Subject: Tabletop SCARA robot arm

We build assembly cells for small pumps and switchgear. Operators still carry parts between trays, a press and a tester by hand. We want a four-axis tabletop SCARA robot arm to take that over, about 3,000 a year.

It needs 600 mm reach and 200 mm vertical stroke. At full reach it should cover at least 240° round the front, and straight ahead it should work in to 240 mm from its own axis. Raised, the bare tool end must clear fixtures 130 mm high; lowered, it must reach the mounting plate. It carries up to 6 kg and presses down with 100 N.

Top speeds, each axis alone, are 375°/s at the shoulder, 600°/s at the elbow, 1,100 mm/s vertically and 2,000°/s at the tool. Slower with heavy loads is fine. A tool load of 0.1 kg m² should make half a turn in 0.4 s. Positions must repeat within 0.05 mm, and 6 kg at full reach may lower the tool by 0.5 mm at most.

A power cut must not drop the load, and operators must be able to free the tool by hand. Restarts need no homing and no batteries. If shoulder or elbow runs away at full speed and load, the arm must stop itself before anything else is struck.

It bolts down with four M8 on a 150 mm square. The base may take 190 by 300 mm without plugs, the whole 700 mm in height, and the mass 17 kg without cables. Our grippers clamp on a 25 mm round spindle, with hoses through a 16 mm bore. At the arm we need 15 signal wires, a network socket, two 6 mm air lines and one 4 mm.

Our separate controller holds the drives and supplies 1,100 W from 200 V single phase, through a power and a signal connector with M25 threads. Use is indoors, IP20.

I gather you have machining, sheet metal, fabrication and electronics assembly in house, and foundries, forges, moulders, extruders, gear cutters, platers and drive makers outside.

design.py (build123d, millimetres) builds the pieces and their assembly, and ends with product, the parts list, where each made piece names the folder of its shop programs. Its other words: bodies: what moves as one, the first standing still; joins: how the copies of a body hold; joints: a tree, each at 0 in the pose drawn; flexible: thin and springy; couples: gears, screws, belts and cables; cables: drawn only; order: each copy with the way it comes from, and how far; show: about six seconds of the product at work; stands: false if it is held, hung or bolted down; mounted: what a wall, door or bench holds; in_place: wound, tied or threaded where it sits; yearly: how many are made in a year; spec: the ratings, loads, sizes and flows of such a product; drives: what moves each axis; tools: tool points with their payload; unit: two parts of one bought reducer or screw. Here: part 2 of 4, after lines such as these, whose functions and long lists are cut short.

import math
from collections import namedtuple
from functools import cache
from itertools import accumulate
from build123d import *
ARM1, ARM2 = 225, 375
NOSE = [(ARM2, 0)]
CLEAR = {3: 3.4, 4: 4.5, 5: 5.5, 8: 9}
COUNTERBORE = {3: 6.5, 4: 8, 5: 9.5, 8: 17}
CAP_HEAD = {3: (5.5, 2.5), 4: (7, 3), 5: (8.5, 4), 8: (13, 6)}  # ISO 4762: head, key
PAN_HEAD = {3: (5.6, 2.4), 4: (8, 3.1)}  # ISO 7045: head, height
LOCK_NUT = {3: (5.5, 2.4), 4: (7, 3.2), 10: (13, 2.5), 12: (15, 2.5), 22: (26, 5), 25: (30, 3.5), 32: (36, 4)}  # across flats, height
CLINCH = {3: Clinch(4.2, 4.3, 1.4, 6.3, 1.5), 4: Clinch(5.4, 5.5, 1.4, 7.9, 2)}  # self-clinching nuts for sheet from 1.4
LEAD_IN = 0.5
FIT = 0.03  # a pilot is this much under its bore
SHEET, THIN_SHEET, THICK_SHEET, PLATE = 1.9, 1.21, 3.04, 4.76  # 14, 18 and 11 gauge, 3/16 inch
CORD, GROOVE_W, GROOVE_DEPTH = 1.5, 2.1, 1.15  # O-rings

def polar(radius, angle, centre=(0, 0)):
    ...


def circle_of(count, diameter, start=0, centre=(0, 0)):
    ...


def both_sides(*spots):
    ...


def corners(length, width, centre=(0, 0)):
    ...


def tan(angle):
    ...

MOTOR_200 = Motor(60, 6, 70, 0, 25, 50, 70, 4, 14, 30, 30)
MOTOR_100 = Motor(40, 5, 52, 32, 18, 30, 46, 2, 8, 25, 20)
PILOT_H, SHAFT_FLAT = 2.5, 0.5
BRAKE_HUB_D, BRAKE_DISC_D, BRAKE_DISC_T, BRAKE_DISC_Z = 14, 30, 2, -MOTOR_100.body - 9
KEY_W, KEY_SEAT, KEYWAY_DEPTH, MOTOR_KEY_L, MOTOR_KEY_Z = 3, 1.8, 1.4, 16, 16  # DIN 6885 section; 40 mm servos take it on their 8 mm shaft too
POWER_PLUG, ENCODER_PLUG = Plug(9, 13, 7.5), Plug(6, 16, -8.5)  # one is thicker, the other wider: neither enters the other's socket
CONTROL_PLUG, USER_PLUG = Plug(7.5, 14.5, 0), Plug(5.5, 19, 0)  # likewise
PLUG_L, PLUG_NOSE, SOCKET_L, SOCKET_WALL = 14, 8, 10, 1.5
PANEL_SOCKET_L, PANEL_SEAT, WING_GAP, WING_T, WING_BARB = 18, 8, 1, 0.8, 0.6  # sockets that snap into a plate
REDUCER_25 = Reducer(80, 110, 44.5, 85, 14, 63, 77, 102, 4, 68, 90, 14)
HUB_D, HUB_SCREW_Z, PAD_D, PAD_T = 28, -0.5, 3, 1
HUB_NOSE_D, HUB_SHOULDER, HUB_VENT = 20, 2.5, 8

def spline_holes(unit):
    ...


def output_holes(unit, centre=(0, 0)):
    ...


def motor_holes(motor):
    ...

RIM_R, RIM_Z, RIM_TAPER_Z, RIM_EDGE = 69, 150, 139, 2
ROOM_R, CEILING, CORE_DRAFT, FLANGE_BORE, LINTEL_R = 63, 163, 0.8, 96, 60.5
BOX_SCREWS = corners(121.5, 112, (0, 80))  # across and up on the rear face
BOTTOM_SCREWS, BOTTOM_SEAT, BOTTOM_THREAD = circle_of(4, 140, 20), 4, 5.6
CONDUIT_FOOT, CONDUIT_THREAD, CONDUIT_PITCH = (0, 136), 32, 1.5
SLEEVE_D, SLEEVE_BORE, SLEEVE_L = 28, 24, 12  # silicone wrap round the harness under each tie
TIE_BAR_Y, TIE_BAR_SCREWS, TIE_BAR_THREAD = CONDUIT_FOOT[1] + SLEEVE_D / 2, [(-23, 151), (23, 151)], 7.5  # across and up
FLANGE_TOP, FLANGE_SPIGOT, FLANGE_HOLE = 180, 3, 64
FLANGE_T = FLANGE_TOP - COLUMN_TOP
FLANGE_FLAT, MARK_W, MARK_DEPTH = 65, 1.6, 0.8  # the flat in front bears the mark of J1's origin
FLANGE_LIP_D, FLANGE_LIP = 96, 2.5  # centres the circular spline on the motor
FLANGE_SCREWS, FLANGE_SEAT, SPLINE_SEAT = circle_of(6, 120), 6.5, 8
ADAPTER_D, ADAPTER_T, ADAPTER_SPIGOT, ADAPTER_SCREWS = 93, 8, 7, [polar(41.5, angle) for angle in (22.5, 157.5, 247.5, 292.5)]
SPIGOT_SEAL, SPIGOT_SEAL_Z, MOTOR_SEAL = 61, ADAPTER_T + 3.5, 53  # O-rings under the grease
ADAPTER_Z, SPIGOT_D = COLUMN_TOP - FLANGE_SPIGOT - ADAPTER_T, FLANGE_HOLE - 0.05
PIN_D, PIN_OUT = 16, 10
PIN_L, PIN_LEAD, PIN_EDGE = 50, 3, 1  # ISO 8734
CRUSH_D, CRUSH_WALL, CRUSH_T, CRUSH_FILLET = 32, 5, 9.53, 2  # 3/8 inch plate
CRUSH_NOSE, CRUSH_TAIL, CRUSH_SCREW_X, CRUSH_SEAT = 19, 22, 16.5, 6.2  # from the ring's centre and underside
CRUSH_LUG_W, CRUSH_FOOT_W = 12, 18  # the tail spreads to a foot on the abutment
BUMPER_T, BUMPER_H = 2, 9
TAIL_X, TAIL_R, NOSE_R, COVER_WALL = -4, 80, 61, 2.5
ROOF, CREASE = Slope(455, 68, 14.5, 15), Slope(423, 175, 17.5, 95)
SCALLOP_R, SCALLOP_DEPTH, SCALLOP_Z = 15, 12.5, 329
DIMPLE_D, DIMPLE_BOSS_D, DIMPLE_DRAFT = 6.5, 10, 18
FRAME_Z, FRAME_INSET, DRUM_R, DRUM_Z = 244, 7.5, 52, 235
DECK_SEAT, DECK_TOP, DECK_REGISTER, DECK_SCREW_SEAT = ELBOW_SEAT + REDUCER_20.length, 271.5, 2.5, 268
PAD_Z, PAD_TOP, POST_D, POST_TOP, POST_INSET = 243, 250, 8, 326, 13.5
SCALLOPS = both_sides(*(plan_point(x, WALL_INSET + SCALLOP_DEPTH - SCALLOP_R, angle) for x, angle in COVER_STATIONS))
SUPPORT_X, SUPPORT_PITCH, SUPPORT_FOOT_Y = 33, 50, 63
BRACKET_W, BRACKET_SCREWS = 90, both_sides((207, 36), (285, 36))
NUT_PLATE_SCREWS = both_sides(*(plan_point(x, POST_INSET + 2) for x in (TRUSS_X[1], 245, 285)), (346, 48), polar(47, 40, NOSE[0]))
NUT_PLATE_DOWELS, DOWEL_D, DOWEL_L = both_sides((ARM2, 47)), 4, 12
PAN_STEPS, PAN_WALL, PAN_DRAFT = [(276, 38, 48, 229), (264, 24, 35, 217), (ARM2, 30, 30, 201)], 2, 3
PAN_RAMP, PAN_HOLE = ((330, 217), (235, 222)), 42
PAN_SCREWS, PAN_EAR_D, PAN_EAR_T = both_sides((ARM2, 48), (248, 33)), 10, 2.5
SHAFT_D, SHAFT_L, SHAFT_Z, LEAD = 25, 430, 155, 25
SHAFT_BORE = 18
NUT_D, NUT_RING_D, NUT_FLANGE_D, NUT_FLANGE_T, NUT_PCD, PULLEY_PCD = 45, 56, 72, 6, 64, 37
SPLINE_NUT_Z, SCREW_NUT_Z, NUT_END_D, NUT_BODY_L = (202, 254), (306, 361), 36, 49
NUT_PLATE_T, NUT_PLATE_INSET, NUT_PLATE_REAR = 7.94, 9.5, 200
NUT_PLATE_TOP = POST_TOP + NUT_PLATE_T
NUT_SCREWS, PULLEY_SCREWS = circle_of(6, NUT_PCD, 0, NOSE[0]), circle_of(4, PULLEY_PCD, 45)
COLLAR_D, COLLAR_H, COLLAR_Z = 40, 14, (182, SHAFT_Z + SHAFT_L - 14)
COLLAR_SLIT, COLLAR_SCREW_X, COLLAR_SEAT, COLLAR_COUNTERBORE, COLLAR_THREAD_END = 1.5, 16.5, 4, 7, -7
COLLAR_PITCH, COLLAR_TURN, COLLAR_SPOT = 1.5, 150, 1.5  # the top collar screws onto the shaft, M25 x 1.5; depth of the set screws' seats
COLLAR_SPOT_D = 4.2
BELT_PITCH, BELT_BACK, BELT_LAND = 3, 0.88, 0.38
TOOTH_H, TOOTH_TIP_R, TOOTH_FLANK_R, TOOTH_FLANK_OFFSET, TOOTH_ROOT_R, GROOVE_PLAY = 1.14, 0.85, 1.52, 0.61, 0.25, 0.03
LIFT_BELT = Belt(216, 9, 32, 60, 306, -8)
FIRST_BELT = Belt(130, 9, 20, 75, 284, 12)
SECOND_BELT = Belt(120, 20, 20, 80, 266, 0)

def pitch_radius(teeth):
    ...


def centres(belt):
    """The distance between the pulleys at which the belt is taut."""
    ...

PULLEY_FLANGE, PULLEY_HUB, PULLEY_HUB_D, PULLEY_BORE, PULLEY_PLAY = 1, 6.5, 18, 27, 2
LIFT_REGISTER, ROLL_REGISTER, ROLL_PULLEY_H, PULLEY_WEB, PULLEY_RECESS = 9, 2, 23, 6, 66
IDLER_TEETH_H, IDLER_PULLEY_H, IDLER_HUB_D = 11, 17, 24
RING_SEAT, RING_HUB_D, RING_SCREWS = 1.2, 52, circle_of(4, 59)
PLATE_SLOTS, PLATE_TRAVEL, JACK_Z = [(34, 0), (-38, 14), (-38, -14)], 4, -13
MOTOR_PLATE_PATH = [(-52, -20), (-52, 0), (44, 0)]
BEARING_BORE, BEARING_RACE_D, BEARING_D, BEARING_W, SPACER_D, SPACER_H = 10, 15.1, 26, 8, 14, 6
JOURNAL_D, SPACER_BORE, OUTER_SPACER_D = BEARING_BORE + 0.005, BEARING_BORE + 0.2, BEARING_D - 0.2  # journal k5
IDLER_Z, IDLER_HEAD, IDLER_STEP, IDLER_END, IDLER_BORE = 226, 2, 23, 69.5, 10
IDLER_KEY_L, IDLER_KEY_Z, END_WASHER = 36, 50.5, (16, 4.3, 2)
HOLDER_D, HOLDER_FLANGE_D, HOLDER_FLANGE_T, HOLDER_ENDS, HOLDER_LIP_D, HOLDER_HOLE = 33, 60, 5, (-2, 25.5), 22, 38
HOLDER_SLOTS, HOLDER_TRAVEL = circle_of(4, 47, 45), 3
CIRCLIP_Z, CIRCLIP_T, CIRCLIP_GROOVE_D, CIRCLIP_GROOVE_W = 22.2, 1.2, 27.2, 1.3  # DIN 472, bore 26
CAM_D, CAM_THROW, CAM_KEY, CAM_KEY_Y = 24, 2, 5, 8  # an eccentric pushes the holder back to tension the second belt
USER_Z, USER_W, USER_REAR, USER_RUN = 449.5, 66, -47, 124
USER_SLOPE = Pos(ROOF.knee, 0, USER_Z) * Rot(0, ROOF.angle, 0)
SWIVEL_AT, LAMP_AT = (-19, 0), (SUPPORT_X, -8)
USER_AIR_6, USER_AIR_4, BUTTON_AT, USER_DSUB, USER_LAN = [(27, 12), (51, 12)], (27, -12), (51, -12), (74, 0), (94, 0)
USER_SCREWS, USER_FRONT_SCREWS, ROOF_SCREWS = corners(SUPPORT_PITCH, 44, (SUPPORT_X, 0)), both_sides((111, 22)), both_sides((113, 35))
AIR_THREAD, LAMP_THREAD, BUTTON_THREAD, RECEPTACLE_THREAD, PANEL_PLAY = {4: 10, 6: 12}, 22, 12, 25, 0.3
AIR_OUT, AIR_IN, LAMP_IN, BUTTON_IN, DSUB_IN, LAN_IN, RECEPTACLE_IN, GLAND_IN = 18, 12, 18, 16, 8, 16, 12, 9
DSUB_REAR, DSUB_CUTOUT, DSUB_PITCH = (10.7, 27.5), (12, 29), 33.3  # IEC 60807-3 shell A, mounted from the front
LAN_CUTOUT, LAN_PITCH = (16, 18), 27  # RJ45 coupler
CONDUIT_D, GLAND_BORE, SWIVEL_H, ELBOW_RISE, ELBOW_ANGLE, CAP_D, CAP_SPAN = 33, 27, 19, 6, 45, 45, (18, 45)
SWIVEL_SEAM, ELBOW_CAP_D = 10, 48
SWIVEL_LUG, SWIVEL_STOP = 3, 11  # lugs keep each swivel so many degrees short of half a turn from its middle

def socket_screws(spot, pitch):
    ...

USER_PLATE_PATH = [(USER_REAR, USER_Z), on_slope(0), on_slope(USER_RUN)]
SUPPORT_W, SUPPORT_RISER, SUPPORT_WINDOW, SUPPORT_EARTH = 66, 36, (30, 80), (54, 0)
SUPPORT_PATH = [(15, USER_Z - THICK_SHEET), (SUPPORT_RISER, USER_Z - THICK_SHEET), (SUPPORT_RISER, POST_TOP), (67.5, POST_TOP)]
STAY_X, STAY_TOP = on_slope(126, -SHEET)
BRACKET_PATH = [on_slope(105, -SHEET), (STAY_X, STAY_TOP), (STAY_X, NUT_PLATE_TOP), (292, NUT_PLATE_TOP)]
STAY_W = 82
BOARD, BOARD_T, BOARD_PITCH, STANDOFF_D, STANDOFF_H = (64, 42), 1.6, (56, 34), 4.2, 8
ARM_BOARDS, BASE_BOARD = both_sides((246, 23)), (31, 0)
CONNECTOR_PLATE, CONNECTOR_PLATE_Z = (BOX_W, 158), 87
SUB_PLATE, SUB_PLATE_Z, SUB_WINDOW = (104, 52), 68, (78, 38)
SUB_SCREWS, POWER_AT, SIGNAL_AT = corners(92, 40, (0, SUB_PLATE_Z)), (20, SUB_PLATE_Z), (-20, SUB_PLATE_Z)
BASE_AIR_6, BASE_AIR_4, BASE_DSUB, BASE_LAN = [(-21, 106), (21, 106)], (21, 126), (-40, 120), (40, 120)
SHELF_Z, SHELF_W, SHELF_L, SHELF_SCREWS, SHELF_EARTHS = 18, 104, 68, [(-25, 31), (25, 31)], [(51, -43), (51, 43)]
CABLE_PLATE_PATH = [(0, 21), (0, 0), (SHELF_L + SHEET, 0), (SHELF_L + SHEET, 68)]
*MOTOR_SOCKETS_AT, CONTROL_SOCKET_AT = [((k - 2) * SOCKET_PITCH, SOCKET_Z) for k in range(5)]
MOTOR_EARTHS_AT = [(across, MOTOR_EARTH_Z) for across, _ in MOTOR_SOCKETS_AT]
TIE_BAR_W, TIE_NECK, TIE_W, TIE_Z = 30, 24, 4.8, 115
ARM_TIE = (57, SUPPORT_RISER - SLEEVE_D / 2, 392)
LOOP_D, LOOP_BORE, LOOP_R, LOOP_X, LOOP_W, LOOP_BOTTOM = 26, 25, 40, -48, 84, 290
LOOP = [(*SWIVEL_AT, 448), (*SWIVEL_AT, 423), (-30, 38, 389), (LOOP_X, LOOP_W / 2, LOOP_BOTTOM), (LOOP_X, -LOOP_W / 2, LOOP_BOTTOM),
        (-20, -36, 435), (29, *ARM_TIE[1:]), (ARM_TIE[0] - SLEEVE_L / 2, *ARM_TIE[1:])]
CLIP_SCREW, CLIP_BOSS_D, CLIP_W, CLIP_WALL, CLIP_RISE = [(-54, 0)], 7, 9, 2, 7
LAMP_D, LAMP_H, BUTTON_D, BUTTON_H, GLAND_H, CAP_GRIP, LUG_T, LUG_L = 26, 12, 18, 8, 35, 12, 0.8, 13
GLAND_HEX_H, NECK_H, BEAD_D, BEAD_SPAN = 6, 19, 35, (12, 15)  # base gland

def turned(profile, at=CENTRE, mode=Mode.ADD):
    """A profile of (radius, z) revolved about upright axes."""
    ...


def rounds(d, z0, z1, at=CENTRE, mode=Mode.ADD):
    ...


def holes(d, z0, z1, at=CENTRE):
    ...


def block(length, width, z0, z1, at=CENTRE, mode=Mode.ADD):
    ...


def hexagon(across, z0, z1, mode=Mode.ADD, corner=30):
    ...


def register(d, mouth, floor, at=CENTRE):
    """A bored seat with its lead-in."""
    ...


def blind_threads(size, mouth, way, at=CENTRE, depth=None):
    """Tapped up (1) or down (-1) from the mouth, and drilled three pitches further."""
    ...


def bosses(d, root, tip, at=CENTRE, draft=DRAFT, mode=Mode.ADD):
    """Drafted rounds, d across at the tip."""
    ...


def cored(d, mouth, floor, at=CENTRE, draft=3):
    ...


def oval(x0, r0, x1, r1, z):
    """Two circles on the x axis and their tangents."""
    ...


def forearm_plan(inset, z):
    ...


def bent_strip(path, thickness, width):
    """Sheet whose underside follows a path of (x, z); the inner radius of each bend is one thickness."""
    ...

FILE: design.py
@cache
def pan_body(wall):
    """The bottom cover's outer shape, or the room that lies a wall inside it."""
    top, steps = FRAME_Z + (1 if wall else 0), []
    for (x, rear, nose, bottom), shoulder in zip(PAN_STEPS, (FRAME_Z, PAN_STEPS[0][3], PAN_STEPS[1][3])):
        with BuildPart() as step:
            insets = [(wall + (shoulder - z) * tan(PAN_DRAFT), z) for z in (bottom + wall, top)]
            if x < ARM2:
                loft([oval(x, rear - inset, ARM2, nose - inset, z) for inset, z in insets], ruled=True)
            else:
                bosses(2 * (nose - insets[0][0]), top, bottom + wall, NOSE, PAN_DRAFT)
            if bottom == PAN_RAMP[0][1]:
                (x0, z0), (x1, z1) = PAN_RAMP
                split(bisect_by=Plane((x0, 0, z0 + wall), z_dir=(z1 - z0, 0, x0 - x1)))
            else:
                fillet(step.edges().group_by(Axis.Z)[0], PAN_WALL + 0.5 - wall)
        steps.append(step.part)
    with BuildPart() as body:
        add(steps)
        cored(PAN_EAR_D - 2 + 2 * wall, PAN_STEPS[0][3] - 1, top if wall else FRAME_Z - PAN_EAR_T, PAN_SCREWS[:2])
    return body.part


def make_bottom_cover():
    with BuildPart() as cover:
        add(pan_body(0))
        bosses(PAN_EAR_D, FRAME_Z, FRAME_Z - PAN_EAR_T, PAN_SCREWS[:2], PAN_DRAFT)
        with BuildSketch(Plane.XY.offset(FRAME_Z)):
            with Locations((PAN_SCREWS[2][0], 0)):
                SlotCenterToCenter(2 * PAN_SCREWS[2][1], PAN_EAR_D, rotation=90)
        extrude(amount=-PAN_EAR_T, taper=PAN_DRAFT)
        add(pan_body(PAN_WALL), mode=Mode.SUBTRACT)
        holes(PAN_HOLE, PAN_STEPS[2][3], PAN_STEPS[1][3], NOSE)
        holes(CLEAR[3] + 0.3, FRAME_Z - PAN_EAR_T, FRAME_Z, PAN_SCREWS)
    return cover.part


# ======== Turned pieces
def make_shoulder_flange():
    rim, spigot, bore, low, lip = RIM_R, (FLANGE_BORE - FIT) / 2, FLANGE_HOLE / 2, -FLANGE_SPIGOT, FLANGE_T + FLANGE_LIP
    with BuildPart() as flange:
        turned([(bore, low + LEAD_IN), (bore + LEAD_IN, low), (spigot - LEAD_IN, low), (spigot, low + LEAD_IN), (spigot, 0), (rim - LEAD_IN, 0),
                (rim, LEAD_IN), (rim, FLANGE_T - LEAD_IN), (rim - LEAD_IN, FLANGE_T), (bore, FLANGE_T)])
        turned([(bore, FLANGE_T), (FLANGE_LIP_D / 2, FLANGE_T), (FLANGE_LIP_D / 2, lip), (bore, lip)])
        register(REDUCER_25.spline_d, lip, FLANGE_T)
        holes(CLEAR[5], 0, FLANGE_T, FLANGE_SCREWS)
        holes(COUNTERBORE[5], FLANGE_SEAT, FLANGE_T, FLANGE_SCREWS)
        holes(CLEAR[4], low, FLANGE_T, spline_holes(REDUCER_25))
        holes(COUNTERBORE[4], low, SPLINE_SEAT, spline_holes(REDUCER_25))
        blind_threads(4, low, 1, ADAPTER_SCREWS)
        block(2 * rim, 2 * (rim - FLANGE_FLAT), 0, FLANGE_T, [(0, -rim)], Mode.SUBTRACT)
        block(MARK_W, 2 * MARK_DEPTH, 0, FLANGE_T, [(0, -FLANGE_FLAT)], Mode.SUBTRACT)
    return flange.part


def make_motor_adapter():  # lets the wave generator go in on the motor's shaft
    spigot, bore, top = SPIGOT_D / 2, MOTOR_200.pilot / 2, ADAPTER_T + ADAPTER_SPIGOT
    with BuildPart() as adapter:
        turned([(bore, LEAD_IN), (bore + LEAD_IN, 0), (ADAPTER_D / 2, 0), (ADAPTER_D / 2, ADAPTER_T), (spigot, ADAPTER_T),
                (spigot, top - LEAD_IN), (spigot - LEAD_IN, top), (bore, top)])
        holes(4, 0, ADAPTER_T, motor_holes(MOTOR_200))  # 60 mm servo flange: pilot 50, bolt circle 70
        holes(CLEAR[4], 0, ADAPTER_T, ADAPTER_SCREWS)
        seal_groove(MOTOR_SEAL, 0, 1)
        turned(corners(2 * GROOVE_DEPTH, GROOVE_W, (FLANGE_HOLE / 2, SPIGOT_SEAL_Z)), mode=Mode.SUBTRACT)
    return adapter.part


COLLAR_SCREW = Pos(COLLAR_SCREW_X, 0, COLLAR_H / 2) * Rot(-90, 0, 0)
COLLAR_SET_SCREW = Pos(0, 0, COLLAR_H / 2) * Rot(90, 0, 0)


def slit_collar(bore_d):
    """Clamped on the shaft; a set screw stands in a seat in the shaft's wall."""
    bore, rim = bore_d / 2, COLLAR_D / 2
    with BuildPart() as collar:
        turned([(bore, LEAD_IN), (bore + LEAD_IN, 0), (rim - 1, 0), (rim, 1), (rim, COLLAR_H - 1), (rim - 1, COLLAR_H),
                (bore + LEAD_IN, COLLAR_H), (bore, COLLAR_H - LEAD_IN)])
        block(rim, COLLAR_SLIT, 0, COLLAR_H, [(rim, 0)], Mode.SUBTRACT)
        with Locations(COLLAR_SCREW):
            holes(CLEAR[3], -rim, COLLAR_THREAD_END)
            holes(3, COLLAR_THREAD_END, 0)
            holes(CLEAR[3], 0, rim)
            holes(COLLAR_COUNTERBORE, COLLAR_SEAT, rim)
        with Locations(COLLAR_SET_SCREW):
            holes(4, 0, rim)
    return collar.part


def make_stop_collar():
    return slit_collar(SHAFT_D + FIT)


def make_top_collar():  # its thread takes the blow of a falling shaft
    return slit_collar(SHAFT_D)


def make_bearing_holder():
    (low, high), seat, barrel, rim, bore = HOLDER_ENDS, PAD_Z - IDLER_Z, HOLDER_D / 2, HOLDER_FLANGE_D / 2, BEARING_D / 2
    with BuildPart() as holder:
        turned([(HOLDER_LIP_D / 2, low), (barrel, low), (barrel, seat - HOLDER_FLANGE_T), (rim, seat - HOLDER_FLANGE_T), (rim, seat), (barrel, seat),
                (barrel, high), (bore + LEAD_IN, high), (bore, high - LEAD_IN), (bore, 0), (HOLDER_LIP_D / 2, 0)])
        holes(CIRCLIP_GROOVE_D, CIRCLIP_Z, CIRCLIP_Z + CIRCLIP_GROOVE_W)
        with BuildSketch(Plane.XY.offset(seat)):
            with Locations(*HOLDER_SLOTS):
                SlotCenterToCenter(HOLDER_TRAVEL, CLEAR[4])
        extrude(amount=-HOLDER_FLANGE_T, mode=Mode.SUBTRACT)
    return holder.part


def key_seat(shaft_d, z, length):
    with BuildSketch(Plane.YZ.offset(shaft_d / 2 - KEY_SEAT)) as seat:
        with Locations((0, z)):
            SlotOverall(length, KEY_W, rotation=90)
    extrude(seat.sketch, amount=KEY_W, mode=Mode.SUBTRACT)


def keyed_bore(d, z0, z1, play=0):
    reach = d / 2 + KEYWAY_DEPTH + play
    holes(d + play, z0, z1)
    block(reach, KEY_W + 2 * play, z0, z1, [(reach / 2, 0)], Mode.SUBTRACT)


def make_intermediate_shaft():
    journal, end = JOURNAL_D / 2, (IDLER_BORE - FIT) / 2
    with BuildPart() as shaft:
        turned([(0, -IDLER_HEAD), (SPACER_D / 2, -IDLER_HEAD), (SPACER_D / 2, 0), (journal, 0), (journal, IDLER_STEP),
                (end, IDLER_STEP + 1), (end, IDLER_END - LEAD_IN), (end - LEAD_IN, IDLER_END), (0, IDLER_END)])
        blind_threads(4, IDLER_END, -1)
        key_seat(IDLER_BORE, IDLER_KEY_Z, IDLER_KEY_L)
    return shaft.part


def make_bearing_spacer():
    with BuildPart() as spacer:
        rounds(SPACER_D, 0, SPACER_H)
        holes(SPACER_BORE, 0, SPACER_H)
    return spacer.part


def make_outer_spacer():
    with BuildPart() as spacer:
        rounds(OUTER_SPACER_D, 0, SPACER_H)
        holes(HOLDER_LIP_D, 0, SPACER_H)
    return spacer.part


def tip_radius(teeth):
    return pitch_radius(teeth) - BELT_LAND


def tooth_points(play):
    """Along the belt and down from its land: ends and middles of a tooth's five arcs (root, flank, tip, flank, root)."""
    flank, centre = TOOTH_FLANK_R + play, (-TOOTH_FLANK_OFFSET, 0)
    low = math.degrees(math.asin(TOOTH_ROOT_R / (flank + TOOTH_ROOT_R)))
    high = math.degrees(math.atan2(TOOTH_H - TOOTH_TIP_R, TOOTH_FLANK_OFFSET))
    root = polar(flank + TOOTH_ROOT_R, low, centre)
    half = [polar(TOOTH_ROOT_R, angle, root) for angle in (-90, -130)] + [polar(flank, angle, centre) for angle in (low, (low + high) / 2, high)]
    return [(-along, depth) for along, depth in half] + [(0, TOOTH_H + play)] + half[::-1]


def toothed_outline(teeth):
    arcs = [Edge.make_three_point_arc(*tooth[k:k + 3]) for tooth in teeth for k in range(0, len(tooth) - 1, 2)]
    lands = [Edge.make_line(before[-1], after[0]) for before, after in zip(teeth, teeth[1:] + teeth[:1])]
    return Wire([edge for k, land in enumerate(lands) for edge in (*arcs[5 * k:5 * k + 5], land)])


def grooves(teeth, start=0.5):
    """The points of each groove of a pulley; the first lies start pitches round from +x."""
    groove = [(tip_radius(teeth) - depth, along) for along, depth in tooth_points(GROOVE_PLAY)]
    return [[polar(r, 360 * (k + start) / teeth + math.degrees(along / r)) for r, along in groove] for k in range(teeth)]


def toothed_rim(teeth, z0, z1, start=0.5):
    extrude(Pos(0, 0, z0) * Face(toothed_outline(grooves(teeth, start))), amount=z1 - z0, dir=(0, 0, 1))


def nut_seat(depth):
    """A pulley takes its rotating nut in a register, and is screwed to the nut's end."""
    register(NUT_D, -depth, 0)
    holes(PULLEY_BORE, 0, PULLEY_WEB)
    holes(CLEAR[4], 0, PULLEY_WEB, PULLEY_SCREWS)


def make_screw_nut_pulley():
    with BuildPart() as pulley:
        toothed_rim(LIFT_BELT.large, -LIFT_REGISTER, PULLEY_WEB)
        nut_seat(LIFT_REGISTER)
    return pulley.part


def make_spline_nut_pulley():
    with BuildPart() as pulley:
        toothed_rim(SECOND_BELT.large, RING_SEAT, ROLL_PULLEY_H)
        rounds(RING_HUB_D, -ROLL_REGISTER, RING_SEAT)
        holes(PULLEY_RECESS, PULLEY_WEB, ROLL_PULLEY_H)
        nut_seat(ROLL_REGISTER)
        holes(CLEAR[3], RING_SEAT, PULLEY_WEB, RING_SCREWS)
    return pulley.part


def make_intermediate_pulley():
    with BuildPart() as pulley:
        toothed_rim(FIRST_BELT.large, 0, IDLER_TEETH_H)
        rounds(IDLER_HUB_D, 0, IDLER_PULLEY_H)
        register(IDLER_BORE, 0, IDLER_PULLEY_H)
        keyed_bore(IDLER_BORE, 0, IDLER_PULLEY_H)
    return pulley.part


# ======== Sheet and plate
def nut_plate_outline():
    with BuildSketch() as outline:
        add(forearm_plan(NUT_PLATE_INSET, 0))
        split(bisect_by=Plane.YZ.offset(NUT_PLATE_REAR))
        with Locations(*SCALLOPS[:2]):
            Circle(SCALLOP_R + COVER_WALL + 1.5, mode=Mode.SUBTRACT)
        fillet(outline.vertices().filter_by_position(Axis.X, 0, ARM2), 3)
    return outline.sketch


def make_nut_plate():  # centres the ball nut, and closes the frame's front half to a box
    with BuildPart() as plate:
        extrude(nut_plate_outline(), amount=NUT_PLATE_T, dir=(0, 0, 1))
        register(NUT_RING_D, NUT_PLATE_T, 0, NOSE)
        holes(4, 0, NUT_PLATE_T, NUT_SCREWS + BRACKET_SCREWS)
        holes(DOWEL_D + FIT, 0, NUT_PLATE_T, NUT_PLATE_DOWELS)
        holes(CLEAR[4], 0, NUT_PLATE_T, NUT_PLATE_SCREWS)
    return plate.part


def make_tension_cam():  # turned with a hexagon key, then clamped by its screw
    with BuildPart() as cam:
        rounds(CAM_D, 0, THICK_SHEET, [(0, CAM_THROW)])
        holes(CLEAR[4], 0, THICK_SHEET)
        with Locations((0, CAM_KEY_Y)):
            hexagon(CAM_KEY + 0.1, 0, THICK_SHEET, Mode.SUBTRACT, corner=0)
    return cam.part


def make_crush_ring():  # stays elastic under a drive's peak, and folds at a nearly even force in a crash
    with BuildPart() as ring:
        with BuildSketch() as outline:
            Circle(CRUSH_D / 2)
            flank = [(CRUSH_TAIL, CRUSH_FOOT_W / 2), (CRUSH_SCREW_X, CRUSH_LUG_W / 2), (-CRUSH_NOSE, CRUSH_LUG_W / 2)]
            Polygon(*flank, *[(x, -y) for x, y in flank[::-1]], align=None)
            fillet(outline.vertices().sort_by_distance((0, 0, 0))[:4], CRUSH_FILLET)
            Circle(CRUSH_D / 2 - CRUSH_WALL, mode=Mode.SUBTRACT)
        extrude(amount=CRUSH_T)
        holes(CLEAR[3], 0, CRUSH_T, [(CRUSH_SCREW_X, 0)])
        holes(COUNTERBORE[3], CRUSH_SEAT, CRUSH_T, [(CRUSH_SCREW_X, 0)])
    return ring.part


def belt_flange(teeth, thickness):
    """The shafts stand upright, so each large pulley carries its belt on a flange."""
    rounds(2 * round(tip_radius(teeth) + 2.5), 0, thickness)


def make_ball_nut_belt_flange():
    with BuildPart() as flange:
        belt_flange(LIFT_BELT.large, THIN_SHEET)
        holes(PULLEY_BORE + 1, 0, THIN_SHEET)
        holes(CLEAR[4], 0, THIN_SHEET, PULLEY_SCREWS)
    return flange.part


def make_spline_nut_belt_flange():
    with BuildPart() as flange:
        belt_flange(SECOND_BELT.large, THICK_SHEET)
        holes(RING_HUB_D + 0.5, 0, THICK_SHEET)
        holes(3, 0, THICK_SHEET, RING_SCREWS)
    return flange.part


def make_intermediate_belt_flange():  # also the pinion's upper flange
    with BuildPart() as flange:
        belt_flange(FIRST_BELT.large, THIN_SHEET)
        keyed_bore(IDLER_BORE, 0, THIN_SHEET, PANEL_PLAY)
    return flange.part


def make_motor_plate():  # slides in its slots under a jack screw
    with BuildPart() as plate:
        bent_strip(MOTOR_PLATE_PATH, PLATE, 56)
        half = [(-60, 7), (-46, 7), (-46, 21), (-20, 23), (20, 23), (MOTOR_PLATE_PATH[-1][0], 7)]
        with BuildSketch():
            Polygon(*[(x, -y) for x, y in half], *half[::-1], align=None)
        extrude(amount=30, both=True, mode=Mode.INTERSECT)
        holes(MOTOR_100.pilot + PANEL_PLAY, 0, PLATE)  # 40 mm servo flange: pilot 30, bolt circle 46
        holes(4, 0, PLATE, both_sides(*motor_holes(MOTOR_100)))
        with BuildSketch():
            with Locations(*PLATE_SLOTS):
                SlotCenterToCenter(PLATE_TRAVEL, CLEAR[4])
        extrude(amount=PLATE, mode=Mode.SUBTRACT)
        with Locations(Plane.YZ.offset(MOTOR_PLATE_PATH[0][0])):
            holes(4, -PLATE, 0, [(0, JACK_Z)])
    return plate.part


def user_cutouts(air_6, air_4, dsub, lan):
    """Holes for three air unions, the D-sub socket and the network socket."""
    holes(AIR_THREAD[6] + PANEL_PLAY, 0, SHEET, air_6)
    holes(AIR_THREAD[4] + PANEL_PLAY, 0, SHEET, [air_4])
    for spot, cutout, pitch in ((dsub, DSUB_CUTOUT, DSUB_PITCH), (lan, LAN_CUTOUT, LAN_PITCH)):
        block(*cutout, 0, SHEET, [spot], Mode.SUBTRACT)
        holes(CLEAR[3], 0, SHEET, socket_screws(spot, pitch))
    block(CLEAR[3] - 0.8, DSUB_PITCH, 0, SHEET, [dsub], Mode.SUBTRACT)  # the D-sub's screw holes open into its cut-out


def make_user_plate():
    with BuildPart() as plate:
        bent_strip(USER_PLATE_PATH, SHEET, USER_W)
        fillet(plate.edges().filter_by(Axis.Z).group_by(Axis.X)[0], 24)
        with Locations((0, 0, USER_Z)):
            holes(CONDUIT_THREAD + PANEL_PLAY, 0, SHEET, [SWIVEL_AT])
            holes(LAMP_THREAD + PANEL_PLAY, 0, SHEET, [LAMP_AT])
            holes(CLEAR[4], 0, SHEET, USER_SCREWS)
        with Locations(USER_SLOPE):
            user_cutouts(USER_AIR_6, USER_AIR_4, USER_DSUB, USER_LAN)
            holes(BUTTON_THREAD + PANEL_PLAY, 0, SHEET, [BUTTON_AT])
            holes(CLEAR[3] + 0.4, 0, SHEET, USER_FRONT_SCREWS)
            holes(DIMPLE_BOSS_D + 3, 0, SHEET, ROOF_SCREWS)
    return plate.part

def make_plate_support():  # one each side of the elbow's motor
    with BuildPart() as support:
        bent_strip(SUPPORT_PATH, THICK_SHEET, SUPPORT_W)
        holes(LAMP_THREAD + 12, USER_Z - THICK_SHEET, USER_Z, [(-LAMP_AT[1], 0)])
        holes(CLINCH[4].hole, USER_Z - THICK_SHEET, USER_Z, both_sides((USER_SCREWS[0][1], SUPPORT_PITCH / 2)))
        holes(CLEAR[4], POST_TOP, POST_TOP + THICK_SHEET, both_sides((SUPPORT_FOOT_Y, SUPPORT_PITCH / 2)))
        holes(CLINCH[4].hole, POST_TOP, POST_TOP + THICK_SHEET, [SUPPORT_EARTH])
        with BuildSketch(Plane.YZ.offset(SUPPORT_RISER)):
            with Locations((0, ARM_TIE[2])):
                RectangleRounded(*SUPPORT_WINDOW, 4)
            with Locations(*[(SUPPORT_X - ARM_TIE[0], ARM_TIE[2] + side * (TIE_NECK + 4) / 2) for side in (1, -1)]):  # for the harness tie
                Rectangle(TIE_W + 1.2, 4)
        extrude(amount=THICK_SHEET, mode=Mode.SUBTRACT)
    return support.part


def make_board_bracket():  # carries both boards and stays the user plate's front
    with BuildPart() as bracket:
        bent_strip(BRACKET_PATH, SHEET, 2 * TAIL_R)
        front = BRACKET_PATH[-1][0]
        half = [(0, STAY_W / 2), (STAY_X + 8, STAY_W / 2), (STAY_X + 12, BRACKET_W / 2), (front, BRACKET_W / 2)]
        with BuildSketch():
            Polygon(*[(x, -y) for x, y in half], *half[::-1], align=None)
        extrude(amount=ROOF.top, mode=Mode.INTERSECT)
        holes(CLEAR[4], NUT_PLATE_TOP, NUT_PLATE_TOP + SHEET, BRACKET_SCREWS)
        holes(STANDOFF_D, NUT_PLATE_TOP, NUT_PLATE_TOP + SHEET, [hole for board in ARM_BOARDS for hole in corners(*BOARD_PITCH, board)])
        with Locations(USER_SLOPE):
            holes(CLINCH[3].hole, -SHEET, 0, USER_FRONT_SCREWS + ROOF_SCREWS)
        with BuildSketch(Plane.YZ.offset(STAY_X)):  # the boards' leads pass here
            with Locations((0, (NUT_PLATE_TOP + STAY_TOP) / 2)):
                RectangleRounded(STAY_W - 18, 58, 6)
        extrude(amount=SHEET, mode=Mode.SUBTRACT)
    return bracket.part


def make_connector_plate():
    with BuildPart() as plate:
        with BuildSketch():
            with Locations((0, CONNECTOR_PLATE_Z)):
                RectangleRounded(*CONNECTOR_PLATE, 4)
            with Locations((0, SUB_PLATE_Z)):
                RectangleRounded(*SUB_WINDOW, 8, mode=Mode.SUBTRACT)
        extrude(amount=SHEET)
        holes(CLEAR[4], 0, SHEET, BOX_SCREWS + SHELF_SCREWS)
        holes(CLINCH[4].hole, 0, SHEET, SUB_SCREWS)
        user_cutouts(BASE_AIR_6, BASE_AIR_4, BASE_DSUB, BASE_LAN)
    return plate.part


def make_sub_plate():
    with BuildPart() as plate:
        with BuildSketch():
            with Locations((0, SUB_PLATE_Z)):
                RectangleRounded(*SUB_PLATE, 4)
        extrude(amount=SHEET)
        holes(CLEAR[4], 0, SHEET, SUB_SCREWS)
        holes(RECEPTACLE_THREAD + PANEL_PLAY, 0, SHEET, [POWER_AT, SIGNAL_AT])
    return plate.part


def make_tie_bracket():  # hangs behind the harness in the cable box, so the rear plates come off without it
    across, up = TIE_BAR_SCREWS[1]
    with BuildPart() as bracket:
        with BuildSketch():
            with Locations((0, up)):
                SlotCenterToCenter(2 * across, 10)
                Rectangle(TIE_BAR_W, up - TIE_Z + 7, align=(Align.CENTER, Align.MAX))
        extrude(amount=SHEET)
        block(TIE_BAR_W - TIE_NECK, TIE_W + 1.2, 0, SHEET, [(side * TIE_BAR_W / 2, TIE_Z) for side in (1, -1)], Mode.SUBTRACT)
        holes(CLEAR[4], 0, SHEET, TIE_BAR_SCREWS)
    return bracket.part


def make_cable_plate():  # shelf for the encoder board, with the harness's sockets and six earth points
    with BuildPart() as plate:
        bent_strip(CABLE_PLATE_PATH, SHEET, SHELF_W)
        with Locations(Pos(0, 0, -SHELF_Z) * Plane.YZ.location):
            holes(CLINCH[4].hole, 0, SHEET, SHELF_SCREWS)
            holes(CLINCH[4].hole, SHELF_L, SHELF_L + SHEET, MOTOR_EARTHS_AT)
            for plug, spots in ((POWER_PLUG, MOTOR_SOCKETS_AT), (CONTROL_PLUG, [CONTROL_SOCKET_AT])):
                margin = 2 * SOCKET_WALL + PANEL_PLAY
                block(plug.thick + margin, plug.wide + margin + 2 * (WING_GAP + WING_T), SHELF_L, SHELF_L + SHEET, spots, Mode.SUBTRACT)
        holes(CLINCH[4].hole, 0, SHEET, SHELF_EARTHS)
        holes(STANDOFF_D, 0, SHEET, corners(*BOARD_PITCH[::-1], BASE_BOARD))
    return plate.part


def make_base_cover():
    with BuildPart() as cover:
        rounds(2 * ROOM_R + 3, 0, THIN_SHEET)
        with BuildSketch():
            for spot in BOTTOM_SCREWS[:2]:
                SlotCenterPoint((0, 0), spot, 10)
        extrude(amount=THIN_SHEET)
        holes(CLEAR[3] + 0.2, 0, THIN_SHEET, BOTTOM_SCREWS)
    return cover.part


def bare_board():
    with BuildPart() as board:
        with BuildSketch():
            RectangleRounded(*BOARD, 2)
        extrude(amount=BOARD_T)
        holes(3.2, 0, BOARD_T, corners(*BOARD_PITCH))
    return board.part


def make_brake_board():
    return bare_board()


def make_gyro_board():
    return bare_board()


def make_encoder_board():
    return bare_board()


# ======== Bought units
def bush(outside, bore, length):
    with BuildPart() as ring:
        rounds(outside, 0, length)
        if bore:
            holes(bore, 0, length)
    return ring.part


def shank(size, length):
    tip = min(0.12 * size, 0.6)
    return [(0, -length), (size / 2 - tip, -length), (size / 2, tip - length), (size / 2, 0)]


@cache
def cap_screw(size, length):
    head, key = CAP_HEAD[size]
    with BuildPart() as screw:
        turned([*shank(size, length), (head / 2, 0), (head / 2, 0.9 * size), (head / 2 - 0.1 * size, size), (0, size)])
        hexagon(key, 0.45 * size, size, Mode.SUBTRACT)
    return screw.part


@cache
def pan_screw(size, length):
    head, tall = PAN_HEAD[size]
    with BuildPart() as screw:
        turned([*shank(size, length), (head / 2, 0), (head / 2, 0.45 * tall), (0.3 * head, tall), (0, tall)])
        block(size, 0.2 * size, 0.4 * tall, tall, mode=Mode.SUBTRACT)
        block(0.2 * size, size, 0.4 * tall, tall, mode=Mode.SUBTRACT)
    return screw.part


@cache
def set_screw(size, length):
    with BuildPart() as screw:
        turned([*shank(size, length), (0, 0)])
        hexagon(size / 2, -0.4 * length, 0, Mode.SUBTRACT)
    return screw.part


def make_dowel():
    with BuildPart() as dowel:
        rounds(DOWEL_D, 0, DOWEL_L)
        chamfer(dowel.edges().filter_by(GeomType.CIRCLE), 0.4)
    return dowel.part


def make_stop_pin():
    with BuildPart() as pin:
        turned([(0, 0), (PIN_D / 2, 0), (PIN_D / 2, PIN_L - PIN_LEAD), (PIN_D / 2 - PIN_LEAD * tan(15), PIN_L), (0, PIN_L)])
        fillet(pin.edges().sort_by(Axis.Z)[0], PIN_EDGE)
    return pin.part


def make_bumper():
    with BuildPart() as bumper:
        Box(BUMPER_T, CRUSH_LUG_W, BUMPER_H)
    return bumper.part


def parallel_key(length):
    with BuildPart() as key:
        with BuildSketch(Plane.YZ):
            SlotOverall(length, KEY_W, rotation=90)
        extrude(amount=KEY_W)
    return key.part


def make_bearing_inner_ring():
    with BuildPart() as ring:
        rounds(BEARING_RACE_D, 0, BEARING_W)
        holes(BEARING_BORE, 0, BEARING_W)
    return ring.part


def make_bearing_outer_ring():
    with BuildPart() as ring:
        rounds(BEARING_D, 0, BEARING_W)
        holes(BEARING_RACE_D + 0.04, 0, BEARING_W)
        for face in (0, BEARING_W - 0.3):  # the shields lie below the faces
            holes(21, face, face + 0.3)
    return ring.part


def make_circlip():
    with BuildPart() as clip:
        rounds(CIRCLIP_GROOVE_D, 0, CIRCLIP_T)
        holes(HOLDER_LIP_D, 0, CIRCLIP_T)
        block(BEARING_D, 8, 0, CIRCLIP_T, [(BEARING_D / 2, 0)], Mode.SUBTRACT)
    return clip.part


@cache
def o_ring(bore):
    with BuildPart() as ring:
        Torus((bore + CORD) / 2, CORD / 2)
    return ring.part


def seal_groove(bore, face, way):
    r = (bore + CORD) / 2
    turned([(r - GROOVE_W / 2, face), (r + GROOVE_W / 2, face), (r + GROOVE_W / 2, face + way * GROOVE_DEPTH), (r - GROOVE_W / 2, face + way * GROOVE_DEPTH)], mode=Mode.SUBTRACT)


def raceway(unit, play):
    """The crossed rollers' track between the two rings of a reducer's bearing."""
    r, middle = unit.spline_d / 2 + 0.5 + play, (unit.spline_h + unit.length - 3) / 2
    return [(r, middle - 2.5), (r + 2.5, middle), (r, middle + 2.5)]


def circular_spline(unit):
    with BuildPart() as spline:
        rounds(unit.spline_d - FIT, 0, unit.spline_h)
        holes(unit.teeth_d, 0, unit.spline_h)
        holes(CLEAR[unit.screw], 0, unit.spline_h, spline_holes(unit))
        seal_groove(unit.seal, 0, 1)
        seal_groove(unit.seal, unit.spline_h, -1)
    return spline.part


def roller_ring(unit):
    track, top = raceway(unit, 0), unit.length - 3
    with BuildPart() as ring:
        turned([(unit.teeth_d / 2 + 0.5, unit.spline_h), (track[0][0], unit.spline_h), *track, (track[0][0], top), (unit.teeth_d / 2 + 0.5, top)])
        holes(unit.screw, unit.spline_h, unit.spline_h + 11, spline_holes(unit))
    return ring.part


def flexspline(unit):
    """The hat-shaped flexspline with the bearing's outer ring, as its supplier bolts them together."""
    track, tube, rim, under = raceway(unit, 0.04), unit.teeth_d / 2 - 0.05, (unit.od - FIT) / 2, unit.length - 2.5
    with BuildPart() as hat:
        turned([(tube - 0.7, 1), (tube, 1), (tube, under), (track[0][0], under), *track[::-1], (track[0][0], unit.spline_h + 1),
                (rim, unit.spline_h + 1), (rim, unit.length), (tube - 0.7, unit.length)])
        holes(unit.screw, unit.length - 12, unit.length, output_holes(unit))
        seal_groove(unit.output_seal, unit.length, -1)
    return hat.part


HUB_SCREWS = [Pos(0, 0, HUB_SCREW_Z) * Rot(0, 0, turn) * Rot(0, 90, 0) for turn in (0, 90)]


def wave_generator(unit, motor_face):
    """Its bore ends in a shoulder. Pushed home on the shaft's end, the cam stands at its depth in the circular spline."""
    shaft_end = motor_face + MOTOR_200.shaft_length
    with BuildPart() as cam:
        rounds(unit.teeth_d - 1.6, 2, unit.spline_h - 1)
        rounds(HUB_D, -unit.hub, 2)
        rounds(HUB_NOSE_D, 2, shaft_end + HUB_SHOULDER)
        register(MOTOR_200.shaft, -unit.hub, shaft_end)
        holes(HUB_VENT, shaft_end, unit.length)
        with Locations(*HUB_SCREWS):
            holes(4, 0, HUB_D / 2)
    return cam.part


def motor_sockets(motor):
    """The mouths of the power and the encoder socket; they look away from the shaft."""
    levels = {POWER_PLUG: motor.body / 2, ENCODER_PLUG: motor.body + motor.brake + 1}
    return [Pos((motor.side + plug.thick) / 2 + SOCKET_WALL, plug.across, -level - SOCKET_L) for plug, level in levels.items()]


def socket(place, plug, root):
    """A latching socket with a key in one wall."""
    with Locations(place):
        block(plug.thick + 2 * SOCKET_WALL + root, plug.wide + 2 * SOCKET_WALL, 0, SOCKET_L, [(-root / 2, 0)])
        block(plug.thick + 0.2, plug.wide + 0.2, 0, PLUG_NOSE, mode=Mode.SUBTRACT)
        block(4, 5, 1.5, 4.5, [(plug.thick / 2 + SOCKET_WALL, 0)], Mode.SUBTRACT)
        block(2, 1.6, 0, SOCKET_L, [(-plug.thick / 2, 3)])


def panel_socket(plug):
    """A flange lies on the plate, and two wings spring out behind it."""
    side, behind = plug.wide / 2 + SOCKET_WALL, PANEL_SEAT + SHEET + 0.05
    inner, outer = side + WING_GAP, side + WING_GAP + WING_T
    with BuildPart() as housing:
        socket(Location(), plug, 0)
        block(plug.thick + 2 * SOCKET_WALL, 2 * side, SOCKET_L, PANEL_SOCKET_L)
        block(plug.thick + 2 * SOCKET_WALL, 4, PANEL_SEAT - SOCKET_WALL, PANEL_SEAT, both_sides((0, side + 2)))
        with BuildSketch(Plane.YZ):
            Polygon((side, PANEL_SOCKET_L), (side, PANEL_SOCKET_L - 1.5), (inner, PANEL_SOCKET_L - 1.5), (inner, PANEL_SEAT + 0.4), (outer, PANEL_SEAT + 0.4),
                    (outer, behind), (outer + WING_BARB, behind), (outer, behind + 3), (outer, PANEL_SOCKET_L), align=None)
            mirror(about=Plane.YZ)
        extrude(amount=2.5, both=True)
    return housing.part


@cache
def lead_plug(sizes):
    tail, face = PLUG_NOSE - PLUG_L, sizes.thick / 2
    with BuildPart() as plug:
        block(sizes.thick, sizes.wide, tail, PLUG_NOSE)
        block(1, sizes.wide, tail + 2, PLUG_NOSE, [(face - 1.4, 0)], Mode.SUBTRACT)
        block(2.4, 2, tail, PLUG_NOSE, [(-face, 3)], Mode.SUBTRACT)
        with BuildSketch(Plane.XZ):
            Polygon((face, 1.6), (face + 0.6, 1.6), (face, 4), align=None)
        extrude(amount=2, both=True)
    return plug.part


def motor_frame(motor, z0, z1):
    """A length of the square frame; its corners are cut away behind the flange for the screws."""
    with BuildSketch(Plane.XY.offset(z0)) as square:
        Rectangle(motor.side, motor.side)
        chamfer(square.vertices(), motor.side / 20)
    extrude(square.sketch, amount=z1 - z0)
    block(16, 16, z0, -motor.flange, circle_of(4, motor.pcd + 11, 45), Mode.SUBTRACT)


@cache
def motor_case(motor):
    with BuildPart() as case:
        motor_frame(motor, -motor.body, 0)
        rounds(motor.pilot - FIT, 0, PILOT_H)
        holes(CLEAR[4], -motor.flange, 0, motor_holes(motor))
        holes(motor.rotor + 1, -motor.body + 10, -12)
        holes(motor.shaft + 0.04, -motor.body, PILOT_H)
        socket(motor_sockets(motor)[0], POWER_PLUG, 0)
    return case.part


@cache
def motor_encoder(motor):
    seat = -motor.body - motor.brake
    with BuildPart() as cap:
        rounds(0.9 * motor.side, seat - motor.encoder, seat)
        fillet(cap.edges().sort_by(Axis.Z)[0], 3)
        socket(motor_sockets(motor)[1], ENCODER_PLUG, 7)
    return cap.part


@cache
def motor_rotor(motor):
    """The shaft has a flat for a wave generator, or a key seat for a pulley."""
    with BuildPart() as rotor:
        rounds(motor.shaft - 0.02, 1 - motor.body - motor.brake, motor.shaft_length)
        rounds(motor.rotor, -motor.body + 10.1, -12.1)
        if motor == MOTOR_100:
            key_seat(motor.shaft, MOTOR_KEY_Z, MOTOR_KEY_L)
        else:
            block(2 * SHAFT_FLAT, motor.shaft, PILOT_H + 1, motor.shaft_length, [(motor.shaft / 2, 0)], Mode.SUBTRACT)
    return rotor.part


@cache
def make_brake_body():
    """Built into the motor between stator and encoder."""
    low, high = -MOTOR_100.body - MOTOR_100.brake, -MOTOR_100.body
    with BuildPart() as body:
        motor_frame(MOTOR_100, low, high)
        holes(BRAKE_HUB_D + 1, low, high)
        holes(BRAKE_DISC_D + 1, BRAKE_DISC_Z - 0.1, BRAKE_DISC_Z + BRAKE_DISC_T + 0.1)
    return body.part


@cache
def make_brake_hub():
    with BuildPart() as hub:
        rounds(BRAKE_HUB_D, BRAKE_DISC_Z - 3, BRAKE_DISC_Z + BRAKE_DISC_T + 3)
        rounds(BRAKE_DISC_D, BRAKE_DISC_Z, BRAKE_DISC_Z + BRAKE_DISC_T)
        holes(MOTOR_100.shaft - 0.02, 2 * BRAKE_DISC_Z, 0)
    return hub.part


PULLEY_SET_SCREWS = [Pos(0, 0, -9.5) * Rot(0, 0, turn) * Rot(0, 90, 0) for turn in (0, 90)]


def small_pulley(belt, pinion=False):
    """A keyed stock pulley about its belt's middle, with a groove on -x. A motor's has two flanges and a hub, the pinion one flange."""
    half = (belt.width + PULLEY_PLAY) / 2
    with BuildPart() as pulley:
        toothed_rim(belt.small, -half, half + PULLEY_FLANGE, start=0)
        for side in (-1,) if pinion else (1, -1):
            rounds(2 * round(tip_radius(belt.small) + 2), side * half, side * (half + PULLEY_FLANGE))
        if not pinion:
            rounds(PULLEY_HUB_D, -half - PULLEY_FLANGE - PULLEY_HUB, -half)
            with Locations(*PULLEY_SET_SCREWS):
                holes(3, 0, PULLEY_HUB_D)
        keyed_bore(IDLER_BORE if pinion else MOTOR_100.shaft, -2 * belt.width, 2 * belt.width)
    return pulley.part


def timing_belt(belt):
    """Round the small pulley at the origin and the large one on +x, with a tooth at each far end."""
    small, large, distance = pitch_radius(belt.small), pitch_radius(belt.large), centres(belt)
    wrap = math.acos((large - small) / distance)
    run = distance * math.sin(wrap)

    def spot(along, out):
        side, along = math.copysign(1, along), abs(along)
        if along < small * wrap:
            x, y = polar(small + out, 180 - math.degrees(along / small))
        elif along < small * wrap + run:
            x, y = polar(along - small * wrap, 90 - math.degrees(wrap), polar(small + out, 180 - math.degrees(wrap)))
        else:
            x, y = polar(large + out, 180 - math.degrees(wrap + (along - small * wrap - run) / large), (distance, 0))
        return x, side * y, -belt.width / 2

    teeth = [[spot((k - belt.teeth // 2) * BELT_PITCH + along, -BELT_LAND - depth) for along, depth in tooth_points(0)] for k in range(belt.teeth)]
    with BuildPart() as loop:
        back = oval(0, small + BELT_BACK, distance, large + BELT_BACK, -belt.width / 2)
        extrude(Face(back.outer_wire(), [toothed_outline(teeth)]), amount=belt.width, dir=(0, 0, 1))
    return loop.part


def make_spline_shaft():
    r, start, turns = SHAFT_D / 2, 60, 15
    with BuildPart() as shaft:
        turned([(SHAFT_BORE / 2, 0), (r - LEAD_IN, 0), (r, LEAD_IN), (r, SHAFT_L - LEAD_IN), (r - LEAD_IN, SHAFT_L), (SHAFT_BORE / 2, SHAFT_L)])
        # The screw's ball track runs out at the top, and the spline's three tracks at both ends, so that the nuts can be run on
        track = Solid.sweep(Face(Wire.make_circle(2, Plane((r + 1.2, 0, 0), z_dir=(0, 1, 0)))), Edge.make_helix(LEAD, LEAD, r + 1.2), is_frenet=True)
        for k in range(turns):
            add(Pos(0, 0, start + k * LEAD) * track, mode=Mode.SUBTRACT, clean=False)
        holes(3, 0, SHAFT_L, circle_of(3, SHAFT_D + 2.2))
        # Seats for the collars' set screws; the top collar's thread may start at any angle, so its seat is one pitch longer
        lower, upper = [Pos(0, 0, z - SHAFT_Z) * Rot(0, 0, COLLAR_TURN) * COLLAR_SET_SCREW for z in COLLAR_Z]
        with Locations(lower):
            holes(COLLAR_SPOT_D, r - COLLAR_SPOT, r + 1)
        with BuildSketch(Plane(upper).offset(r - COLLAR_SPOT)):
            SlotCenterToCenter(COLLAR_PITCH, COLLAR_SPOT_D, rotation=90)
        extrude(amount=COLLAR_SPOT + 1, mode=Mode.SUBTRACT)
        # Flat and conical seat for the tool's set screw
        block(2, SHAFT_D, 8, 22, [(-r, 0)], Mode.SUBTRACT)
        with Locations(Pos(1 - r, 0, 15) * Rot(0, 90, 0)):
            turned([(0, 0), (2, 0), (0, 2)], mode=Mode.SUBTRACT)
    return shaft.part


def nut_ring(spigot, skirt):
    """A nut's bearing ring; its flange seats on z = 0 and lies above it."""
    with BuildPart() as ring:
        rounds(NUT_RING_D - FIT, -spigot, skirt)
        rounds(NUT_FLANGE_D, 0, NUT_FLANGE_T)
        holes(NUT_D + 0.04, -spigot, skirt)
        holes(NUT_D + 4.1, -0.05, NUT_FLANGE_T + 0.05)
        holes(CLEAR[4], 0, NUT_FLANGE_T, circle_of(6, NUT_PCD))
    return ring.part


def rotating_nut(length, seat):
    """The pulley's face is z = 0; the balls of its bearing run at seat."""
    with BuildPart() as nut:
        rounds(NUT_D - FIT, 0, NUT_BODY_L)
        rounds(NUT_END_D, 0, length)
        rounds(NUT_D + 4, seat, seat + NUT_FLANGE_T)
        holes(SHAFT_D + 0.06, 0, length)
        holes(4, 0, 9, PULLEY_SCREWS)
    return nut.part


@cache
def lock_nut(thread):
    across, tall = LOCK_NUT[thread]
    with BuildPart() as nut:
        hexagon(across, 0, tall, corner=0)
        holes(thread, 0, tall)
    return nut.part


@cache
def clinch_nut(size):
    sizes = CLINCH[size]
    with BuildPart() as nut:
        rounds(sizes.d, 0, sizes.height)
        rounds(sizes.knurl, -sizes.shank, 0)
        holes(size, -sizes.shank, sizes.height)
    return nut.part


@cache
def air_union(tube):
    with BuildPart() as union:
        rounds(AIR_THREAD[tube], -AIR_IN, AIR_OUT - 3)
        hexagon(AIR_THREAD[tube] + 2, 0, 4)
        rounds(AIR_THREAD[tube] + 1.5, AIR_OUT - 9, AIR_OUT - 3)
        holes(tube + 0.2, -AIR_IN, AIR_OUT)
        add(release_ring(tube), mode=Mode.SUBTRACT)
    return union.part


@cache
def release_ring(tube):
    with BuildPart() as ring:
        rounds(tube + 5, AIR_OUT - 2, AIR_OUT)
        rounds(tube + 2, AIR_OUT - 8, AIR_OUT)
        rounds(tube + 4, AIR_OUT - 8, AIR_OUT - 6)
        holes(tube + 0.2, 0, AIR_OUT)
    return ring.part


def make_lamp_body():
    with BuildPart() as body:
        rounds(LAMP_THREAD, -LAMP_IN, 0)
        rounds(LAMP_D, 0, LAMP_H)
        chamfer(body.edges().sort_by(Axis.Z)[-1], 0.8)
        add(make_lamp_lens(), mode=Mode.SUBTRACT)
    return body.part


def make_lamp_lens():
    with BuildPart() as lens:
        rounds(LAMP_D - 2, LAMP_H, 2 * LAMP_H)
        fillet(lens.edges().sort_by(Axis.Z)[-1], 10)
        rounds(LAMP_D - 6, LAMP_H - 5, LAMP_H)  # neck and bead
        rounds(LAMP_D - 4, LAMP_H - 5, LAMP_H - 3)
    return lens.part


def make_button_body():
    with BuildPart() as body:
        rounds(BUTTON_THREAD, -BUTTON_IN, 0)
        rounds(BUTTON_D, 0, BUTTON_H)
        add(make_button_cap(), mode=Mode.SUBTRACT)
    return body.part


def make_button_cap():
    with BuildPart() as cap:
        rounds(BUTTON_D - 6, BUTTON_H - 4, BUTTON_H + 1)
        rounds(BUTTON_D - 3, BUTTON_H - 4, BUTTON_H - 2)
    return cap.part


DSUB_HEADER = Pos(0, 0, -DSUB_IN - SOCKET_L)


@cache
def make_dsub_socket():
    """The header on its back passes through the plate's cut-out with it."""
    with BuildPart() as dsub:
        with BuildSketch():
            RectangleRounded(12.5, 39.2, 1)
        extrude(amount=1)
        with BuildSketch() as shell:
            Trapezoid(24.7, 7.9, 80, rotation=90)
            fillet(shell.vertices(), 2)
        extrude(amount=7)
        block(*DSUB_REAR, -DSUB_IN, 0)
        socket(DSUB_HEADER, USER_PLUG, 0)
        holes(3.2, 0, 1, socket_screws((0, 0), DSUB_PITCH))
        holes(1.1, 3, 7, [(1.42 * (-1) ** k, 1.37 * (k - 7)) for k in range(15)])
    return dsub.part


@cache
def make_jack_post():
    with BuildPart() as post:
        hexagon(4.8, 0, 5)
        rounds(3, -6, 0)
        holes(2.5, 1, 5)
    return post.part


@cache
def make_network_socket():
    with BuildPart() as coupler:
        with BuildSketch():
            RectangleRounded(20, 35, 3)
        extrude(amount=2)
        block(LAN_CUTOUT[0] - 0.6, LAN_CUTOUT[1] - 0.6, -LAN_IN, 3)
        block(8.2, 11.9, -10, 3, mode=Mode.SUBTRACT)
        block(4, 6.2, -10, 3, [(4, 0)], Mode.SUBTRACT)
        holes(CLEAR[3], 0, 2, socket_screws((0, 0), LAN_PITCH))
    return coupler.part


def receptacle(key):
    """A round panel socket; the key's angle tells power from signal."""
    with BuildPart() as body:
        rounds(RECEPTACLE_THREAD, -RECEPTACLE_IN, 0)
        hexagon(30, 0, 3)
        rounds(26, 0, 18)
        holes(21, 6, 18)
        rounds(3, 6, 17, [polar(10.5, key)])
    return body.part


def gland_cap(d, start, end):
    """The ribbed cap that locks the corrugated conduit."""
    r = d / 2 - 1
    turned([(0, start), (r - 1.5, start), (r, start + 1.5), (r, end - 5), (r - 3, end), (0, end)])
    rounds(3, start + 3, end - 6, circle_of(12, d - 3, 15))
    holes(CONDUIT_D + 0.4, end - CAP_GRIP, end)


def make_base_gland():
    with BuildPart() as gland:
        rounds(CONDUIT_THREAD, -GLAND_IN, NECK_H)
        hexagon(38, 0, GLAND_HEX_H)
        rounds(BEAD_D, *BEAD_SPAN)
        block(SWIVEL_LUG + 1, SWIVEL_LUG, 0, GLAND_HEX_H + 2, [(0.7 - (CONDUIT_THREAD + SWIVEL_LUG) / 2, 0)])  # stop
        holes(GLAND_BORE, -GLAND_IN, NECK_H)
        fillet(gland.edges().group_by(Axis.Z)[0].sort_by(SortBy.LENGTH)[0], 2)  # bell mouth
    return gland.part


def make_base_swivel_cap():  # holds the conduit, and turns with it on the bead of the gland's neck
    with BuildPart() as cap:
        gland_cap(CAP_D, GLAND_HEX_H + 2.3, GLAND_H)
        block(2, SWIVEL_LUG, GLAND_HEX_H + 0.3, BEAD_SPAN[0], [(CONDUIT_THREAD / 2 + 1.2, 0)])  # stop
        holes(CONDUIT_THREAD + 0.2, 0, NECK_H)
        holes(BEAD_D + 0.2, BEAD_SPAN[0] - 0.1, BEAD_SPAN[1] + 0.1)
        holes(GLAND_BORE, NECK_H, GLAND_H)
    return cap.part


def make_swivel_base():
    with BuildPart() as base:
        rounds(CONDUIT_THREAD, -GLAND_IN, SWIVEL_H)
        hexagon(38, 0, 5)
        turned([(0, 0), (19, 0), (19, SWIVEL_SEAM - 0.4), (18.4, SWIVEL_SEAM), (19, SWIVEL_SEAM + 0.4), (19, SWIVEL_H - 3.5), (17.5, SWIVEL_H - 2), (0, SWIVEL_H - 2)])
        block(SWIVEL_LUG + 1, SWIVEL_LUG, SWIVEL_H - 4, SWIVEL_H - 0.3, [((CONDUIT_THREAD + SWIVEL_LUG) / 2 - 0.7, 0)])  # stop
        holes(GLAND_BORE, -GLAND_IN, SWIVEL_H)
        fillet(base.edges().filter_by(GeomType.CIRCLE).group_by(SortBy.RADIUS)[0], 1.8)  # bell mouths
    return base.part


ELBOW_ARM = Pos(0, 0, SWIVEL_H + ELBOW_RISE) * Rot(0, ELBOW_ANGLE, 0)


def make_swivel_elbow():
    """Two half shells that close round the harness and the gland's neck, with the conduit's cap."""
    with BuildPart() as elbow:
        with Locations(ELBOW_ARM):
            Sphere(19)
            rounds(35, 0, CAP_SPAN[0])
            gland_cap(ELBOW_CAP_D, *CAP_SPAN)
        with BuildSketch(Plane.XZ):  # lug that locks the elbow's halves
            Polygon((-23, SWIVEL_H + 2), (0, SWIVEL_H + 2), (0, SWIVEL_H + 20), (-14, SWIVEL_H + 27), (-21, SWIVEL_H + 17), align=None)
        extrude(amount=7, both=True)
        split(bisect_by=Plane.XY.offset(SWIVEL_H))
        with BuildSketch(Plane.XZ):  # a smaller one under the bend
            Polygon((15, SWIVEL_H + 0.5), (19.5, SWIVEL_H + 0.5), (19.5, SWIVEL_H - 4), (26, SWIVEL_H - 4), (26, SWIVEL_H - 1), (20, SWIVEL_H + 4), (15, SWIVEL_H + 4), align=None)
        extrude(amount=5, both=True)
        for side in (1, -1):  # a three-cornered pocket in each cheek
            with BuildSketch(Plane.XZ.offset(side * 16.5)):
                Polygon((-4, SWIVEL_H + 3), (7, SWIVEL_H + 3), (-2, SWIVEL_H + 16), align=None)
            extrude(amount=side * 4, mode=Mode.SUBTRACT)
        block(2, SWIVEL_LUG, SWIVEL_H - 1.7, SWIVEL_H + 1, [(CONDUIT_THREAD / 2 + 1.2, 0)])  # stop
        holes(GLAND_BORE, 0, SWIVEL_H + ELBOW_RISE)
        with Locations(ELBOW_ARM):
            Sphere(GLAND_BORE / 2 + 2, mode=Mode.SUBTRACT)
            holes(GLAND_BORE, 0, CAP_SPAN[1])
    return elbow.part


@cache
def make_earth_lug():
    with BuildPart() as lug:
        rounds(8, 0, LUG_T)
        block(LUG_L, 4, 0, LUG_T, [(LUG_L / 2, 0)])
        block(6, 4.5, 0, 4.5, [(LUG_L - 3, 0)])
        holes(4.3, 0, LUG_T)
    return lug.part


def make_cable_tie():
    """Round the harness's sleeve and the neck of the bar that it lies on."""
    back = SLEEVE_D / 2 + THICK_SHEET
    with BuildPart() as tie:
        with BuildSketch():
            for strap, mode in ((1, Mode.ADD), (0, Mode.SUBTRACT)):
                Circle(SLEEVE_D / 2 + strap, mode=mode)
                Rectangle(back + strap, TIE_NECK + 2 * strap, align=(Align.MIN, Align.CENTER), mode=mode)
        extrude(amount=TIE_W / 2, both=True)
        block(5, 6, -3.5, 3.5, [(back + 3, 0)])
    return tie.part


@cache
def loop_path():
    with BuildLine() as path:
        FilletPolyline(*LOOP, radius=LOOP_R)
    return path.wire()


def make_loop_sleeve():  # held by the swivel gland's bore and a clip, clear of motor, frame and cover
    with BuildPart() as sleeve:
        with BuildSketch(Plane(LOOP[0])):
            Circle(LOOP_D / 2)
            Circle(LOOP_BORE / 2, mode=Mode.SUBTRACT)
        sweep(path=loop_path())
    return sleeve.part


def make_loop_clip():
    with BuildPart() as clip:
        with BuildSketch(Plane.XZ):
            with Locations((LOOP_X, LOOP_BOTTOM)):
                Circle(LOOP_D / 2 + CLIP_WALL)
                Rectangle(LOOP_D, LOOP_BOTTOM - DECK_TOP, align=(Align.CENTER, Align.MAX))
                Circle(LOOP_D / 2, mode=Mode.SUBTRACT)
        extrude(amount=CLIP_W / 2, both=True)
        split(bisect_by=Plane.XY.offset(LOOP_BOTTOM + CLIP_RISE), keep=Keep.BOTTOM)
        holes(CLEAR[3], DECK_TOP, LOOP_BOTTOM, CLIP_SCREW)
        holes(PAN_HEAD[3][0] + 0.4, DECK_TOP + CLIP_WALL, LOOP_BOTTOM, CLIP_SCREW)
    return clip.part
